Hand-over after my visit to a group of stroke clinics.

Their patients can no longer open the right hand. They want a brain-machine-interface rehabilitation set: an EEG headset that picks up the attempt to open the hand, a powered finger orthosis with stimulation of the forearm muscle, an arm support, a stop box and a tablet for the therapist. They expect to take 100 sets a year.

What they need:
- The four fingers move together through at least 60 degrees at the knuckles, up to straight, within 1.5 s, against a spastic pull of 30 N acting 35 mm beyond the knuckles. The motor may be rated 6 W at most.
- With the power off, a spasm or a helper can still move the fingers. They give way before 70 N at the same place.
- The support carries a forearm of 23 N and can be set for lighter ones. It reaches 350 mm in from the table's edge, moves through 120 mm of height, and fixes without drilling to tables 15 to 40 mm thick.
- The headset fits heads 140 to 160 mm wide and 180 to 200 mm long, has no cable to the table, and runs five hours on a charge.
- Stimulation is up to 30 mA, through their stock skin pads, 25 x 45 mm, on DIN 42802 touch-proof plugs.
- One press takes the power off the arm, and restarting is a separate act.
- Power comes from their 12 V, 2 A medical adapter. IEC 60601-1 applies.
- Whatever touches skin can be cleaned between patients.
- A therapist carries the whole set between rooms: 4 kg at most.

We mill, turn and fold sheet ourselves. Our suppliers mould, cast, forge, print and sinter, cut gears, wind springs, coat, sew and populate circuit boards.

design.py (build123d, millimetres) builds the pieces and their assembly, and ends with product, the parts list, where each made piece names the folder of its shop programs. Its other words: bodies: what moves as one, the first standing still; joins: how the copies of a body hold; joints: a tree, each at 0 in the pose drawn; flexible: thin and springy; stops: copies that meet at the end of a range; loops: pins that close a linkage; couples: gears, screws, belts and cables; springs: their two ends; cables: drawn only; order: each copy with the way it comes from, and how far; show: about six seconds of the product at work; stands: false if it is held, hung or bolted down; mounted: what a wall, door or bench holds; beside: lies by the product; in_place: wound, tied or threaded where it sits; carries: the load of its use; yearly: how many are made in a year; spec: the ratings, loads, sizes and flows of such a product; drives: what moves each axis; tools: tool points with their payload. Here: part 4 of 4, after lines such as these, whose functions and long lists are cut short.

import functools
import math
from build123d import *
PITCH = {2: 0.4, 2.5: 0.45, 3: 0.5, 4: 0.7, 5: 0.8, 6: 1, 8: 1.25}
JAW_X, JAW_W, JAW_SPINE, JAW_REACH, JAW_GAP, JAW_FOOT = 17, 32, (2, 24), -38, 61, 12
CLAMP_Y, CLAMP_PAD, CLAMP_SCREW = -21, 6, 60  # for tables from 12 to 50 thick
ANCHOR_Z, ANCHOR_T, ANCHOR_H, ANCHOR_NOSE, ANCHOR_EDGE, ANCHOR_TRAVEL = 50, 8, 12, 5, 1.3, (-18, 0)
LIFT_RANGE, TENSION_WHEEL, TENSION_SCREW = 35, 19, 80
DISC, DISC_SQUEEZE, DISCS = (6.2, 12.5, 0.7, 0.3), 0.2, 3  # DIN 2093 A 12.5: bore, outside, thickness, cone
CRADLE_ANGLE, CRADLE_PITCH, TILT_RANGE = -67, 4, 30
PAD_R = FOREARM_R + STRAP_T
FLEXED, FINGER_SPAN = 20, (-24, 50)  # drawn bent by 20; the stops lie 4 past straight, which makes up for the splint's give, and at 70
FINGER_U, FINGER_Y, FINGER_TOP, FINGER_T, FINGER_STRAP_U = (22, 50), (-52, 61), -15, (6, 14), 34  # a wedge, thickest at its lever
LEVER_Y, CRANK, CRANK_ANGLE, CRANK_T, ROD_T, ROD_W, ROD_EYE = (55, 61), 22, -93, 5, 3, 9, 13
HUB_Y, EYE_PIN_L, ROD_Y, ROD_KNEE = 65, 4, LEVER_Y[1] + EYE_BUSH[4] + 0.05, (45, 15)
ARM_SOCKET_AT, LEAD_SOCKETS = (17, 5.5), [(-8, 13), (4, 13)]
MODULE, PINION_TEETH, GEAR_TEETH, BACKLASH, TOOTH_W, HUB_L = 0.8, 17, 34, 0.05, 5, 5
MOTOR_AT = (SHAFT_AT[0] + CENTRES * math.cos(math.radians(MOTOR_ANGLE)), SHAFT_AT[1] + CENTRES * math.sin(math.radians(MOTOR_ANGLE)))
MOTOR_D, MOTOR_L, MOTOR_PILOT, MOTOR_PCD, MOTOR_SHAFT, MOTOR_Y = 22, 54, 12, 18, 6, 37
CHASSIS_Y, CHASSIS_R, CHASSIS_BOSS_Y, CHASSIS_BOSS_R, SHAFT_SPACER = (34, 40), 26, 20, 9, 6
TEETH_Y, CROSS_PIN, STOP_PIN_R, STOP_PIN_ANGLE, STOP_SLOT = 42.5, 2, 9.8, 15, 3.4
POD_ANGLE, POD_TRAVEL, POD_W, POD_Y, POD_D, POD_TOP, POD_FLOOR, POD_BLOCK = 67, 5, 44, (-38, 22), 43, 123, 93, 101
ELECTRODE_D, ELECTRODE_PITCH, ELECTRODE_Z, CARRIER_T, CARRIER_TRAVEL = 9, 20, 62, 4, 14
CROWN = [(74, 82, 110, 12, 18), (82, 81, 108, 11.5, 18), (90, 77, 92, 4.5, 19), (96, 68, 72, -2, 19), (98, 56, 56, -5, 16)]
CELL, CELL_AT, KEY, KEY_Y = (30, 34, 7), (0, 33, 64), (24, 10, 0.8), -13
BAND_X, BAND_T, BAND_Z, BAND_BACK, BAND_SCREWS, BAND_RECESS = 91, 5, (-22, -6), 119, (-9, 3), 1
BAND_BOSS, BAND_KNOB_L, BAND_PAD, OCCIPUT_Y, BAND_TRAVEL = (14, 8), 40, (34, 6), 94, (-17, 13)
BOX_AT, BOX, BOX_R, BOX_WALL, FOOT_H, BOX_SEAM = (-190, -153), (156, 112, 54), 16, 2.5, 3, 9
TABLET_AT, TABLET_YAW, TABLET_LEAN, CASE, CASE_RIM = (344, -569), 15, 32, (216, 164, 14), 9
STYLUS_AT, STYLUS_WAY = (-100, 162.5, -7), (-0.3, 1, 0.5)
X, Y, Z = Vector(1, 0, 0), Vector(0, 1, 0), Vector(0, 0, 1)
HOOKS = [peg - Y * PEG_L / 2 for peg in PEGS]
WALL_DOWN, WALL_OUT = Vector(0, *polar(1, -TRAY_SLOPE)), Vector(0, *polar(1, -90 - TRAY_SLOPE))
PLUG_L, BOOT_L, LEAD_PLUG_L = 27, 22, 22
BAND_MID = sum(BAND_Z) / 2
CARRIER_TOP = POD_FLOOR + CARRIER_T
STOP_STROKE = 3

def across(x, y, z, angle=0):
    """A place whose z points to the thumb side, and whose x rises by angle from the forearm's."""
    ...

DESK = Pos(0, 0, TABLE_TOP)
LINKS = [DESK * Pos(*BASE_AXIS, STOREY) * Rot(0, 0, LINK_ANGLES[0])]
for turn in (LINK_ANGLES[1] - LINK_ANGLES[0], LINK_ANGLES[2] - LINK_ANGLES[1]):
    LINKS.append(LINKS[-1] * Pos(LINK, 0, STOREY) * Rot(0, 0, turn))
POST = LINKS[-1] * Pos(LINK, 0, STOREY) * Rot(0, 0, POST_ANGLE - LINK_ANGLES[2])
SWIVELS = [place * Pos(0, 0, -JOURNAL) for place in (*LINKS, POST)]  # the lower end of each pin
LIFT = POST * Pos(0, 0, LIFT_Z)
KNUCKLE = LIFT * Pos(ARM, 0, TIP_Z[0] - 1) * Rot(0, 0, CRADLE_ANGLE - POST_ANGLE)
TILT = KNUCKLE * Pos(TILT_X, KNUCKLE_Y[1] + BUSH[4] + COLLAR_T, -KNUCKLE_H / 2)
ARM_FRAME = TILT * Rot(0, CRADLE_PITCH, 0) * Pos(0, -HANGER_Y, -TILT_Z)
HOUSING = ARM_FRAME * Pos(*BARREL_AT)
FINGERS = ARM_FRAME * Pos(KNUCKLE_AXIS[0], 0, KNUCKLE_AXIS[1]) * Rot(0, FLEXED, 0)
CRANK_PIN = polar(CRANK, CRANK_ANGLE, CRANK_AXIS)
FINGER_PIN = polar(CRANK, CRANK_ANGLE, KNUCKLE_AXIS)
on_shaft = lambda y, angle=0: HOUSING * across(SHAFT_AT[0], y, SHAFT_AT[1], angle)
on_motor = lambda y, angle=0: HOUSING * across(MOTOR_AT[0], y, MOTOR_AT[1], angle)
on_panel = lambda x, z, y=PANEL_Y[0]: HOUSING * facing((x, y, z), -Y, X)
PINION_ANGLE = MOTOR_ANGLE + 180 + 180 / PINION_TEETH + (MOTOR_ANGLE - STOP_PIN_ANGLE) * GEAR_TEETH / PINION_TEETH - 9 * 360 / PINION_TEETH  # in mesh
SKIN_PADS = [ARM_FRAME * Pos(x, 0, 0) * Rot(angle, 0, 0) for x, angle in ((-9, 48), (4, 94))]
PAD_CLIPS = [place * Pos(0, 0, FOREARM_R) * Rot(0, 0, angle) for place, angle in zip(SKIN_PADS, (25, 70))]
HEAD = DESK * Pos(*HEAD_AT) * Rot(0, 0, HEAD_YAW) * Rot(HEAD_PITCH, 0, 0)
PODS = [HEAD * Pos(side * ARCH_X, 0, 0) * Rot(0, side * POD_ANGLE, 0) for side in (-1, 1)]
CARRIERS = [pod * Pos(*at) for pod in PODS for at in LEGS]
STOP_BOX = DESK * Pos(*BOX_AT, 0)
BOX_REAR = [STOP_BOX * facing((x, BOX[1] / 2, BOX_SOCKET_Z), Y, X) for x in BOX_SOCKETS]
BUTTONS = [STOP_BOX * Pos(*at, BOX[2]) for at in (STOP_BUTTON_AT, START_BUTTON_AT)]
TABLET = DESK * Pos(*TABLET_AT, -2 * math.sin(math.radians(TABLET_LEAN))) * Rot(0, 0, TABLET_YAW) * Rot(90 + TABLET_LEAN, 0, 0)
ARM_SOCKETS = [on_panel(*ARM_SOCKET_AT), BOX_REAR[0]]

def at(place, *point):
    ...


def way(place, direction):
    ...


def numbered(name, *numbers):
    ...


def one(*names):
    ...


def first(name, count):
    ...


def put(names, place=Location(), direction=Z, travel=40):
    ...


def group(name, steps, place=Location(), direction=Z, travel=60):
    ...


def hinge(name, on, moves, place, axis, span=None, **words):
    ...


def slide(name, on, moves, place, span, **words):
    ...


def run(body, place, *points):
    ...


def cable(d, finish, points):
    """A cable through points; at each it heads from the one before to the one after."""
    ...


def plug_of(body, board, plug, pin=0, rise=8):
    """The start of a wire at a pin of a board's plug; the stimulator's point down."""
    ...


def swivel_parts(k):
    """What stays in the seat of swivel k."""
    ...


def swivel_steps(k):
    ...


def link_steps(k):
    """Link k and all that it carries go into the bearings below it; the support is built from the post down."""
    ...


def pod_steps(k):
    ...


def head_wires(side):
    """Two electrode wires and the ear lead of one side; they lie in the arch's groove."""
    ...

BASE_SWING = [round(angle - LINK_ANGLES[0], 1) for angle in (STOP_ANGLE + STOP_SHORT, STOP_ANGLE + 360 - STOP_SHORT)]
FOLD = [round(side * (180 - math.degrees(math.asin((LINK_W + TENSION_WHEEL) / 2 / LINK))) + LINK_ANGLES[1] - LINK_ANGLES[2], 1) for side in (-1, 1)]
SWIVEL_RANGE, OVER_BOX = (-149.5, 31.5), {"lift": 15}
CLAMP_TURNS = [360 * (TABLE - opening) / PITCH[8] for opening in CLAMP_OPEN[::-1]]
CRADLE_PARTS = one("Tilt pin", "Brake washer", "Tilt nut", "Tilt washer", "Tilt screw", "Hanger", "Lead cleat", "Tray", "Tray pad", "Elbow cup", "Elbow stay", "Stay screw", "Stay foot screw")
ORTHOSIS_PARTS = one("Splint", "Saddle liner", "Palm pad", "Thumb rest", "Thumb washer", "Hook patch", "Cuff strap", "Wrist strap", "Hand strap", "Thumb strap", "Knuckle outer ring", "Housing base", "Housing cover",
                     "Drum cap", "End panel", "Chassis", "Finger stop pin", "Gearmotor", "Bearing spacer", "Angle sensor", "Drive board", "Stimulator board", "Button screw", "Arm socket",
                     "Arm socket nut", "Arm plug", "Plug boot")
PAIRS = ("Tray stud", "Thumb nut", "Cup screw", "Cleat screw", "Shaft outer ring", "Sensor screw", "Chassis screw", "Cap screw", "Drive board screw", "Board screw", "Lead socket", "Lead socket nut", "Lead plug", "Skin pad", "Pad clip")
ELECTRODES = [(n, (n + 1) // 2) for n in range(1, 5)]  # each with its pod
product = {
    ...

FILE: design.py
    "bodies": {
        "base": one("Base plate"),
        "clamp screw": one("Clamp screw", "Clamp pad"),
        **{f"link {k}": [f"{name}-{k}" for name in ("Swing link", "Pivot pin", "Swivel washer", "Swivel screw")] + swivel_parts(k + 1) for k in (1, 2, 3)},
        "post": one("Post", "Post pivot", "Post set screw", "Post washer", "Thrust housing ring", "Lift pin", "Lift spring"),
        "tension screw": one("Tension screw", "Thrust shaft ring", "Lock nut"),
        "anchor": one("Anchor slider", "Spring anchor", "Spring peg"),
        "lift arm": ["Lift arm-1", "Spring peg-2"] + first("Bush", 4),
        "knuckle": one("Knuckle", "Swivel stem", "Tilt stop pin") + numbered("Bush", 5, 6),
        # The orthosis is worn: only the forearm, which lies in the tray and is not drawn, carries it with the cradle
        "cradle": CRADLE_PARTS + ORTHOSIS_PARTS + [copy for name in PAIRS for copy in first(name, 2)] + first("Motor screw", 3) + first("Housing screw", 4) + first("Small lock nut", 5) + first("Disc spring", DISCS)
                  + numbered("Insert", 1, 2, 3, 4, 15, 16),
        "fingers": one("Finger plate", "Finger strap", "Knuckle pin", "Knuckle collar", "Knuckle inner ring", "End washer", "End screw") + ["Insert-17", "Eye pin-2"],
        "crank": one("Crank", "Crank shaft", "Gear", "Tolerance ring", "Clutch hub", "Gear washer", "Hub pin", "Cross pin", "Sensor magnet", "Eye pin") + first("Shaft inner ring", 2),
        "rod": one("Link rod") + first("Eye bush", 2),
        "pinion": one("Pinion", "Motor shaft", "Pinion pin"),
        **{f"pod {k}": [f"Pod {name}-{k}" for name in ("shoe", "body", "cap", "knob")] + [f"Insert-{12 + k}"] + numbered("Pod spring", 2 * k - 1, 2 * k) + numbered("Shoe screw", *range(4 * k - 3, 4 * k + 1))
           + numbered("Shell screw", 3 + 2 * k, 4 + 2 * k) for k in (1, 2)},
        **{f"carrier {n}": [f"{name}-{n}" for name in ("Electrode carrier", "Electrode socket", "Electrode")] for n, _ in ELECTRODES},
        "band screw": one("Band knob", "Band pad", "Occiput pad"),
        "stop button": one("Stop mushroom"),
    },
    # Screws in metal go in with medium threadlocker, but for those that are turned by hand.
    "joins": [
        *[[f"Swivel bearing-{2 * k - n}", seat_of, "press"] for k, seat_of in enumerate(["Base plate-1", *first("Swing link", 3)], 1) for n in (0, 1)],
        *[[f"Pivot pin-{k}", f"Swing link-{k}", "press"] for k in (1, 2, 3)],
        *[[f"Bush-{k}", f"{eye}-1", "press"] for k, eye in enumerate(["Lift arm"] * 4 + ["Knuckle"] * 2, 1)],
        # The inserts are knurled and melted in
        *[[f"Insert-{k}", shell, "press"] for k, shell in enumerate(["Housing cover-1"] * 4 + ["Box shell-1"] * 4 + ["Head arch-1"] * 4 + first("Pod body", 2) + one("Elbow cup", "Splint", "Finger plate"), 1)],
        *[[f"{a}-{k}", f"{b}-1", "press"] for a, b in (("Shaft outer ring", "Chassis"), ("Shaft inner ring", "Crank shaft"), ("Eye bush", "Link rod"), ("Tray stud", "Tray")) for k in (1, 2)],
        # The arm plugs latch in their sockets and the clips snap on the pads' studs; the pads stick to the wearer's skin, which is not drawn
        *[[f"{a}-{k}", f"{b}-{k}", "press"] for a, b in (("Arm plug", "Arm socket"), ("Lead plug", "Lead socket"), ("Pad clip", "Skin pad")) for k in (1, 2)],
        *[[f"{a}-{n}", f"{b}-{n}", how] for a, b, how in (("Electrode socket", "Electrode carrier", "glue"), ("Electrode", "Electrode socket", "snap")) for n, _ in ELECTRODES],
        *[[relief, "Head arch-1", "press"] for relief in first("Strain relief", 2)],
        *[[*one(a, b), "press"] for a, b in (("Tilt stop pin", "Knuckle"), ("Finger stop pin", "Chassis"), ("Pinion pin", "Motor shaft"), ("Tolerance ring", "Clutch hub"), ("Gear", "Tolerance ring"),
                                             ("Hub pin", "Crank shaft"), ("Cross pin", "Crank shaft"), ("Knuckle inner ring", "Knuckle pin"), ("Band insert", "Rear band"), ("Stylus holder", "Tablet case"))],
        # The thrust pads swivel on their screws, and the charge plug sits in the tablet's own socket
        *[[*one(a, b), "press"] for a, b in (("Clamp pad", "Clamp screw"), ("Band pad", "Band knob"), ("Charge plug", "Tablet case"))],
        # Liner, cuff and all pads lie on self-adhesive hook-and-loop dots: they peel off for washing and to reach the screws under them
        *[[*one(a, b), "glue"] for a, b in (("Tray pad", "Tray"), ("Saddle liner", "Splint"), ("Palm pad", "Splint"), ("Cuff strap", "Splint"), ("Crown pad", "Crown base"), ("Occiput pad", "Band pad"))],
        *[[pad_copy, "Rear band-1", "glue"] for pad_copy in first("Temple pad", 2)],
        # These are bonded for good
        *[[*one(a, b), "glue"] for a, b in (("Hook patch", "Splint"), ("Cell", "Crown base"), ("Power key", "Crown cover"), ("Sensor magnet", "Crank shaft"), ("Knuckle outer ring", "Splint"))],
        *[[foot, "Box floor-1", "glue"] for foot in first("Foot", 4)],
        *[[*one(a, b), "tie"] for a, b in (("Wrist strap", "Splint"), ("Hand strap", "Splint"), ("Finger strap", "Finger plate"), ("Thumb strap", "Thumb rest"))],
        [*one("Hex key", "Stop post"), "rests"],
    ],
    "joints": [
        {**hinge("clamp", "base", "clamp screw", DESK * Pos(JAW_X, CLAMP_Y, -JAW_GAP), Z, CLAMP_TURNS), "type": "screw", "pitch": PITCH[8]},
        hinge("base swivel", "base", "link 1", LINKS[0], Z, BASE_SWING, after={"first fold": -80, **OVER_BOX}),
        hinge("first fold", "link 1", "link 2", LINKS[1], Z, after={"base swivel": -50, "second fold": 70, **OVER_BOX}),
        hinge("second fold", "link 2", "link 3", LINKS[2], Z, FOLD, after=OVER_BOX),
        hinge("post swivel", "link 3", "post", POST, Z, after=OVER_BOX),
        # A turn of the knob moves the anchor 0.8; the M5 thread locks itself.
        hinge("tension", "post", "tension screw", SWIVELS[3], Z),
        slide("anchor", "post", "anchor", POST * Pos(0, 0, ANCHOR_Z), ANCHOR_TRAVEL),
        hinge("lift", "post", "lift arm", LIFT, -Y, (-LIFT_RANGE, LIFT_RANGE), holds_by="load"),  # the forearm against the spring
        hinge("cradle swivel", "lift arm", "knuckle", KNUCKLE, Z, SWIVEL_RANGE, after={"post swivel": 60}),
        hinge("cradle tilt", "knuckle", "cradle", TILT, -Y, (-TILT_RANGE, TILT_RANGE), holds_by=["Brake washer-1", "Bush-5"]),
        hinge("fingers", "cradle", "fingers", FINGERS * Pos(0, LEVER_Y[0], 0), Y, FINGER_SPAN),
        hinge("crank", "cradle", "crank", on_shaft(CHASSIS_Y[1]), Z),
        hinge("rod", "crank", "rod", ARM_FRAME * across(CRANK_PIN[0], ROD_Y, CRANK_PIN[1]), Z),
        hinge("motor", "cradle", "pinion", on_motor(MOTOR_Y), Z),
        *[hinge(f"pod {k}", "base", f"pod {k}", PODS[k - 1], Y, (-POD_TRAVEL, POD_TRAVEL), holds_by=[f"Pod knob-{k}", "Head arch-1"]) for k in (1, 2)],
        *[slide(f"electrode {n}", f"pod {k}", f"carrier {n}", CARRIERS[n - 1] * Pos(0, 0, POD_FLOOR), (0, CARRIER_TRAVEL)) for n, k in ELECTRODES],
        {**hinge("head length", "base", "band screw", HEAD * Pos(0, BAND_BACK, BAND_MID), Y, [360 * end / PITCH[6] for end in BAND_TRAVEL]), "type": "screw", "pitch": PITCH[6]},
        # The mushroom latches when pressed and is freed by a twist; only its stroke is a joint, and the start cap has none
        slide("stop button", "base", "stop button", BUTTONS[0], (-STOP_STROKE, 0), holds_by=one("Stop mushroom", "Stop switch")),
    ],
    "stops": [
        *[{"joint": joint, "at": end, "between": pair} for joint, ends, pair in (
            ("base swivel", BASE_SWING, one("Swing link", "Stop post")), ("second fold", FOLD, ["Tension screw-1", "Swing link-2"]), ("anchor", ANCHOR_TRAVEL, one("Spring anchor", "Post")),
            ("lift", (-LIFT_RANGE, LIFT_RANGE), one("Lift arm", "Post")), ("cradle swivel", SWIVEL_RANGE, one("Knuckle", "Lift arm")),
            ("cradle tilt", (-TILT_RANGE, TILT_RANGE), one("Hanger", "Tilt stop pin")), ("fingers", FINGER_SPAN, one("Finger stop pin", "Clutch hub")),
            *[(f"pod {k}", (-POD_TRAVEL, POD_TRAVEL), [f"Pod shoe-{k}", "Head arch-1"]) for k in (1, 2)]) for end in ends],
        *[{"joint": f"electrode {n}", "at": end, "between": [f"Electrode carrier-{n}", f"Pod {part}-{k}"]} for n, k in ELECTRODES for end, part in ((0, "body"), (CARRIER_TRAVEL, "cap"))],
    ],
    "loops": [{"between": ["rod", "fingers"], "at": at(ARM_FRAME, FINGER_PIN[0], ROD_Y, FINGER_PIN[1]), "axis": way(ARM_FRAME, Y)}],
    "couples": [
        {"follows": "motor", "drive": "crank", "ratio": -GEAR_TEETH / PINION_TEETH, "between": one("Pinion", "Gear")},
        {"follows": "anchor", "drive": "tension", "ratio": -PITCH[5] / 360, "between": one("Anchor slider", "Tension screw")},
    ],
    "springs": [
        {"copy": "Lift spring-1", "from": ["anchor", at(POST, *HOOKS[0])], "to": ["lift arm", at(POST, *HOOKS[1])]},
        *[{"copy": f"Pod spring-{n}", "from": [f"carrier {n}", at(CARRIERS[n - 1], 0, 0, CARRIER_TOP)], "to": [f"pod {k}", at(CARRIERS[n - 1], 0, 0, POD_TOP)]} for n, k in ELECTRODES],
    ],
    # The bridge limits the motor to 0.4 A, which gives 0.92 Nm at the gearhead; 2:1 spur pair and 1:1 parallelogram, 90% efficient. The speed is without load.
    "drives": [{"joint": "fingers", "by": one("Gearmotor", "Motor shaft"), "rated": 1.2, "peak": 1.66, "speed": 72, "brake": False}],
    "tools": [{"on": "Finger plate-1", "at": at(FINGERS, FINGER_STRAP_U, 0, FINGER_TOP), "payload_kg": 3}, {"on": "Tray-1", "at": at(ARM_FRAME, 0, 0, -PAD_R), "payload_kg": 2.3}],
    # Supply rails
    #   12 V 2 A, medical adapter -> supply jack -> relay board (1.5 A fuse) -> both contacts of the stop switch -> relay, held on after the start switch -> isolating converter
    #   12 V 0.8 A, floating (two means of patient protection), converter -> arm cable -> drive board: DRV8870 bridge -> gearmotor (0.4 A peak, no brake); -> stimulator board
    #   48 V, stimulator board's boost converter -> bridge with current sinks -> blocking capacitors -> two red leads -> skin pads (30 mA pulses)
    #   3.3 V 40 mA, drive board's regulator -> controller, radio, and the angle sensor on its I2C input
    #   3.7 V 700 mAh, headset cell -> EEG board (3.3 V, 30 mA): four scalp electrodes and two ear clips on its amplifiers, power key on its controller
    #   5 V 0.3 A, USB port, which the head covers -> EEG board's charger, which watches the cell's thermistor and switches the rest off
    #   The tablet has its own supply cable.
    # The arm cable is 1.5 m long, enough for the support's whole reach; the slack that hangs under the table is left out
    "cables": [
        cable(5, "black rubber", run("cradle", ARM_SOCKETS[0], (0, 0, PLUG_L + BOOT_L), (-3, -3, PLUG_L + BOOT_L + 10))
              + run("base", DESK, (139, -82, 150), (122, -48, 70), (121, 8, 0), (100, 45, -65), (-30, 70, -92), (-165, 45, -60), (BOX_AT[0], 12, 4))
              + run("base", ARM_SOCKETS[1], (0, 0, PLUG_L + BOOT_L + 18), (0, 0, PLUG_L + BOOT_L))),
        *[cable(1.5, "#b8342c plastic", run("cradle", on_panel(*socket), (0, 0, LEAD_PLUG_L), (-3, -3, LEAD_PLUG_L + 10))
                + run("cradle", ARM_FRAME, (52 + 4 * k, -70, 46), (58, -70, 14), (76, -72 - 2 * k, -14), (56, -74 - 2 * k, -42), (18, -72 - 2 * k, -30), (12 + 4 * k, -62, -8))
                + run("cradle", clip, (0, -24, 8), (0, -17, 1.8))) for k, (socket, clip) in enumerate(zip(LEAD_SOCKETS, PAD_CLIPS))],
        cable(3.5, "black rubber", run("base", TABLET, (-CASE[0] / 2 - 16, 98, -8), (-CASE[0] / 2 - 26, 92, -6))
              + run("base", DESK, (222, -650, 30), (258, -678, 2), (300, -668, 2), (400, -630, 2), (462, -640, 2), (484, -720, 2), (494, -795, 2), (496, -812, -14), (496, -815, -50))),
        # Each red wire lies on pin 1 of its plug, which in a supply is the plus; black is the return.
        *[cable(1, finish, plug_of("cradle", 0, "power", pin) + run("cradle", HOUSING, (6 + pin, -22, 6.5), (11, -16 - pin, 6), *[(ARM_SOCKET_AT[0] - 2 * pin, y, ARM_SOCKET_AT[1]) for y in (-17, -21)]))
          for pin, finish in ((0.6, "red plastic"), (-0.6, "black plastic"))],
        *[cable(1, finish, plug_of("cradle", 0, "motor", pin / 10) + run("cradle", HOUSING, (MOTOR_AT[0] + pin, -23, 7), (MOTOR_AT[0] + pin, MOTOR_Y - MOTOR_L - 2, MOTOR_AT[1])))
          for pin, finish in ((7, "red plastic"), (-7, "black plastic"))],
        *[cable(0.8, finish, plug_of("cradle", 0, "sensor", pin, 7) + run("cradle", HOUSING, (13 + pin, 8, 5), (12 + pin, 16, 4)))
          for pin, finish in ((1.5, "red plastic"), (0.5, "black plastic"), (-0.5, "blue plastic"), (-1.5, "yellow plastic"))],
        # The stimulator's wires and the power key's lie in loops, so that they can be plugged in with the covers held open.
        *[cable(0.8, f"{colour} plastic", plug_of("cradle", 0, "stimulator", pin) + run("cradle", HOUSING, (14 + pin, -13, 11), (11 + pin, -19, 16), (9 + pin, -14, 20), (10 + pin, -7, 13), (10 + pin, -2.5, 10.5))
                + plug_of("cradle", 1, "drive", pin)[::-1]) for pin, colour in zip((2.5, 1.5, 0.5, -0.5, -1.5, -2.5), ("red", "black", "blue", "yellow", "green", "grey"))],
        *[cable(1, "white plastic", plug_of("cradle", 1, "leads", pin) + run("cradle", HOUSING, (-25 + pin, 0, 9), (-22 + pin, -5, 6), (-21.5 + pin, -14, 8), (-18 + pin, -21, 15), (x - 6, -20, 20), (x, -20, z + 2), (x, -24, z)))
          for pin, (x, z) in zip((-0.6, 0.6), LEAD_SOCKETS)],
        *[cable(1.4, finish, plug_of("base", 3, plug, pin, 12) + run("base", STOP_BOX, *[(x + pin, y, 31) for x, y in over]) + run("base", rear, (pin, 0, -19), (pin, 0, -12)))
          for plug, rear, over in zip(("arm", "supply"), BOX_REAR, ([(-48, -31), (-36, -10), (-14, 22)], [])) for pin, finish in ((-1, "red plastic"), (1, "black plastic"))],
        *[cable(1.4, "yellow plastic", plug_of("base", 3, plug, pin, 12) + run("base", button, (x - 10, y, -36), (x - 2, y, -36), (x, y, -31)))
          for plug, button, pins in (("stop", BUTTONS[0], ((-3, -3, -3), (-1, 3, -3), (1, -3, 3), (3, 3, 3))), ("start", BUTTONS[1], ((-1, -3, -3), (1, 3, -3)))) for pin, x, y in pins],
        *[cable(1, finish, plug_of("base", 2, "cell", pin) + run("base", HEAD, (-26, 17 + pin, 84), (-27, 19 + pin, 73), (-22, 20 + pin, 68), (-CELL[0] / 2, 20 + pin, 68))) for pin, finish in ((-1, "red plastic"), (0, "white plastic"), (1, "black plastic"))],
        *[cable(0.6, "white plastic", plug_of("base", 2, "key", pin) + run("base", HEAD, (pin, -6, 87), (pin, 16, 86), (pin, 20, 89), (pin, 14, 92), (pin, -7, 91), (pin, KEY_Y + 1, 94), (pin, KEY_Y + 1, CROWN[-1][0] - KEY[2]))) for pin in (-1.5, -0.5, 0.5, 1.5)],
        *head_wires(-1), *head_wires(1),
    ],
    "order": [
        put("Base plate-1"), *swivel_steps(1), put("Stop post-1"), put("Stop post screw-1", direction=-Z), *link_steps(1), put("Clamp jaw-1", direction=Y, travel=80), put(first("Jaw screw", 2)), put("Hex key-1"),
        put("Clamp screw-1", direction=-Z, travel=70), put("Clamp pad-1", travel=10),
        *group("lift arm", [put("Lift arm-1"), put("Bush-1", LIFT, -Y), put("Bush-2", LIFT, Y), put("Bush-3", direction=-Z), put("Bush-4")]),
        put("Lift pin-1", LIFT, -Y), put("Lift spring-1", POST, -Y), put(first("Spring peg", 2), POST, -Y),
        *group("knuckle", [put("Knuckle-1"), put("Bush-5", KNUCKLE, -Y), put(["Bush-6", "Tilt stop pin-1"], KNUCKLE, Y)], direction=-Z), put("Swivel stem-1"),
        put("Tilt pin-1", TILT, Y), *[put(piece, TILT, -Y) for piece in ("Brake washer-1", *first("Disc spring", DISCS), "Tilt nut-1")],
        *[put(piece, TILT, Y) for piece in one("Hanger", "Tilt washer", "Tilt screw")],
        put("Lead cleat-1", ARM_FRAME, -Y), put(first("Cleat screw", 2), ARM_FRAME, -Y), put(numbered("Small lock nut", 3, 4), ARM_FRAME, Y),
        *group("tray", [put("Tray-1"), put(first("Tray stud", 2), ARM_FRAME, -WALL_OUT, 20), *group("cup", [put("Elbow cup-1"), put("Insert-15", ARM_FRAME, -Y)], ARM_FRAME, -Z), put(first("Cup screw", 2), ARM_FRAME),
                        put(first("Small lock nut", 2), ARM_FRAME, -Z)], ARM_FRAME, -WALL_OUT, 100),
        put(first("Thumb nut", 2), ARM_FRAME, WALL_OUT), put("Elbow stay-1", ARM_FRAME, -Y), put(one("Stay screw", "Stay foot screw"), ARM_FRAME, -Y),
        put("Small lock nut-5", ARM_FRAME, Y), put("Tray pad-1", ARM_FRAME, -WALL_OUT, 80),
        *group("orthosis", [
            put("Housing base-1"), put("Drive board-1", HOUSING), put(first("Drive board screw", 2), HOUSING),
            *group("drive", [
                put("Chassis-1"),
                # The bearings go on by their inner rings, with the shaft's head on the anvil, and then into the chassis by their outer rings and the spacer: no force passes the balls.
                *group("crank shaft", [put("Crank shaft-1"), put(one("Shaft outer ring", "Shaft inner ring"), HOUSING, Y), put("Bearing spacer-1", HOUSING, Y),
                                       put(["Shaft outer ring-2", "Shaft inner ring-2"], HOUSING, Y)], HOUSING, Y),
                put("Sensor magnet-1", HOUSING, -Y), put("Angle sensor-1", HOUSING, -Y), put(first("Sensor screw", 2), HOUSING, -Y),
                put(one("Gearmotor", "Motor shaft"), HOUSING, -Y), put(first("Motor screw", 3), HOUSING, Y), put("Finger stop pin-1", HOUSING, Y),
                *group("clutch", [put("Clutch hub-1"), put("Tolerance ring-1", HOUSING, Y), put("Gear-1", HOUSING, Y)], HOUSING, Y),
                put("Gear washer-1", HOUSING, Y), put("Hub pin-1", on_shaft(0, STOP_PIN_ANGLE), -Y),
                put("Pinion-1", HOUSING, Y), put("Pinion pin-1", on_motor(0, PINION_ANGLE), X)], HOUSING),
            put(first("Chassis screw", 2), HOUSING, -Z),
            *group("panel", [put("End panel-1"), put(["Arm socket-1", *first("Lead socket", 2)], HOUSING, -Y), put(["Arm socket nut-1", *first("Lead socket nut", 2)], HOUSING, Y)], HOUSING),
            *group("cover", [put("Housing cover-1"), put(first("Insert", 4), HOUSING, -Z), put("Stimulator board-1", HOUSING, -Z), put(first("Board screw", 2), HOUSING, -Z)], HOUSING),
            put("Drum cap-1", HOUSING, Y), put(first("Cap screw", 2), HOUSING, Y), put("Crank-1", HOUSING, Y), put("Cross pin-1", on_shaft(0, CRANK_ANGLE), Y),
            *group("splint", [put("Splint-1"), put(one("Knuckle outer ring", "Knuckle inner ring"), ARM_FRAME, -Y, 20), put("Insert-16", ARM_FRAME, -Z)], ARM_FRAME, -Z),
            put(first("Housing screw", 4), HOUSING, -Z), put("Saddle liner-1", ARM_FRAME, -Z), put("Palm pad-1", ARM_FRAME, Z, 8),
            put("Thumb rest-1", ARM_FRAME, -Z), put("Thumb washer-1", ARM_FRAME, -Z), put("Button screw-1", ARM_FRAME, -Z),
            put("Knuckle collar-1", FINGERS, Y), *group("finger plate", [put("Finger plate-1"), put("Insert-17", FINGERS, Y)], FINGERS, X), put("Knuckle pin-1", FINGERS, Y),
            put("End washer-1", FINGERS, -Y, 20), put("End screw-1", FINGERS, -Y, 20), put("Hook patch-1", ARM_FRAME, -Y),
            *[{"put": [strap], "in_place": "wound"} for strap in one("Cuff strap", "Wrist strap", "Hand strap", "Finger strap", "Thumb strap")],
            *group("rod", [put("Link rod-1"), put(first("Eye bush", 2), ARM_FRAME, -Y)], ARM_FRAME, Y), put(first("Eye pin", 2), ARM_FRAME, Y),
            put(one("Arm plug", "Plug boot"), HOUSING, -Y), put(first("Lead plug", 2), HOUSING, -Y)], ARM_FRAME, Z, 120),
        *[step for k in (1, 2) for step in (put(f"Skin pad-{k}", SKIN_PADS[k - 1], -Z, 10), put(f"Pad clip-{k}", SKIN_PADS[k - 1], Z, 5))],
        *group("headset", [
            put("Head arch-1"), put(numbered("Insert", 9, 10), HEAD, -X), put(numbered("Insert", 11, 12), HEAD, X), *pod_steps(1), *pod_steps(2),
            put("Crown base-1", HEAD, -Z, 12), put(first("Arch screw", 2), HEAD, -Z), put("Cell-1", HEAD), put("EEG board-1", HEAD), put(numbered("Board screw", 3, 4, 5, 6), HEAD),
            *group("crown cover", [put("Crown cover-1"), put("Power key-1", HEAD)], HEAD), put(first("Shell screw", 4), HEAD, -Z, 25), put("Crown pad-1", HEAD, -Z, 15),
            *group("rear band", [put("Rear band-1"), put("Band insert-1", HEAD, -Y), put("Band knob-1", HEAD, Y, 50), put("Band pad-1", HEAD, -Y), put("Occiput pad-1", HEAD, -Y)], HEAD, -Z),
            put(first("Strain relief", 2), HEAD, -Z), put(numbered("Band screw", 1, 2), HEAD, -X), put(numbered("Band screw", 3, 4), HEAD, X),
            put("Temple pad-1", HEAD, X), put("Temple pad-2", HEAD, -X), put(first("Ear clip", 2), HEAD, -Z)]),
        *group("stop box", [
            put("Box shell-1"), put(numbered("Insert", 5, 6, 7, 8), direction=-Z), put("Box panel-1", direction=-Z, travel=50), put(one("Stop switch", "Stop mushroom")), put(one("Start switch", "Start cap")),
            put(first("Switch nut", 2), direction=-Z), put(["Arm socket-2", "Supply jack-1"], direction=Y), put(["Arm socket nut-2", "Jack nut-1"], direction=-Y, travel=15),
            *group("box floor", [put("Box floor-1"), put("Relay board-1"), put(numbered("Board screw", 7, 8, 9, 10)), put(first("Foot", 4), direction=-Z)], direction=-Z),
            put(numbered("Button screw", 2, 3, 4, 5), direction=-Z), put(["Arm plug-2", "Plug boot-2"], direction=Y)], direction=-X, travel=100),
        *group("tablet", [put(one("Tablet case", "Case back", "Hand loop", "Kickstand")), put("Tablet-1", TABLET, -Z), put("Stylus holder-1", TABLET, Vector(STYLUS_WAY).normalized()), put("Charge plug-1", TABLET, -X)]),
    ],
    "show": [
        {"move": {"fingers": 45, "electrode 1": 8, "electrode 2": 5, "electrode 3": 5, "electrode 4": 8}, "seconds": 1},
        {"move": {"base swivel": 25, "first fold": -30, "second fold": -20, "post swivel": 15, "lift": 14, "cradle swivel": 12, "cradle tilt": -12}, "seconds": 1.5},
        {"move": {"fingers": -FLEXED}, "seconds": 1},
        {"move": {"fingers": 45, "post swivel": 45, "cradle swivel": -15, "lift": 4, "cradle tilt": 4}, "seconds": 1.2},
        {"move": {"fingers": -FLEXED}, "seconds": 1},
        {"move": dict.fromkeys(("base swivel", "first fold", "second fold", "post swivel", "lift", "cradle swivel", "cradle tilt", "fingers"), 0), "seconds": 1.3},
    ],
    "carries": [{"on": ["Tray-1"], "newtons": 23}],
    # The base plate is clamped to the table, the stop box and the tablet stand loose on it, and the wearer's head carries the headset; table and wearer are not drawn
    "stands": False, "mounted": one("Base plate"), "beside": one("Box floor", "Tablet case"),
    "spec": {
        "grams": 3200,
        "volts": 12, "watts": 6, "run_hours": 5,
        "work": [{"drive": "fingers", "by": "motor", "out": "fingers", "travel": FINGER_SPAN[1] - FINGER_SPAN[0], "newtons": 1200, "rated": 1660}],
        "loads": [{"joint": "fingers", "newton_metres": 1.66}],
    },
}
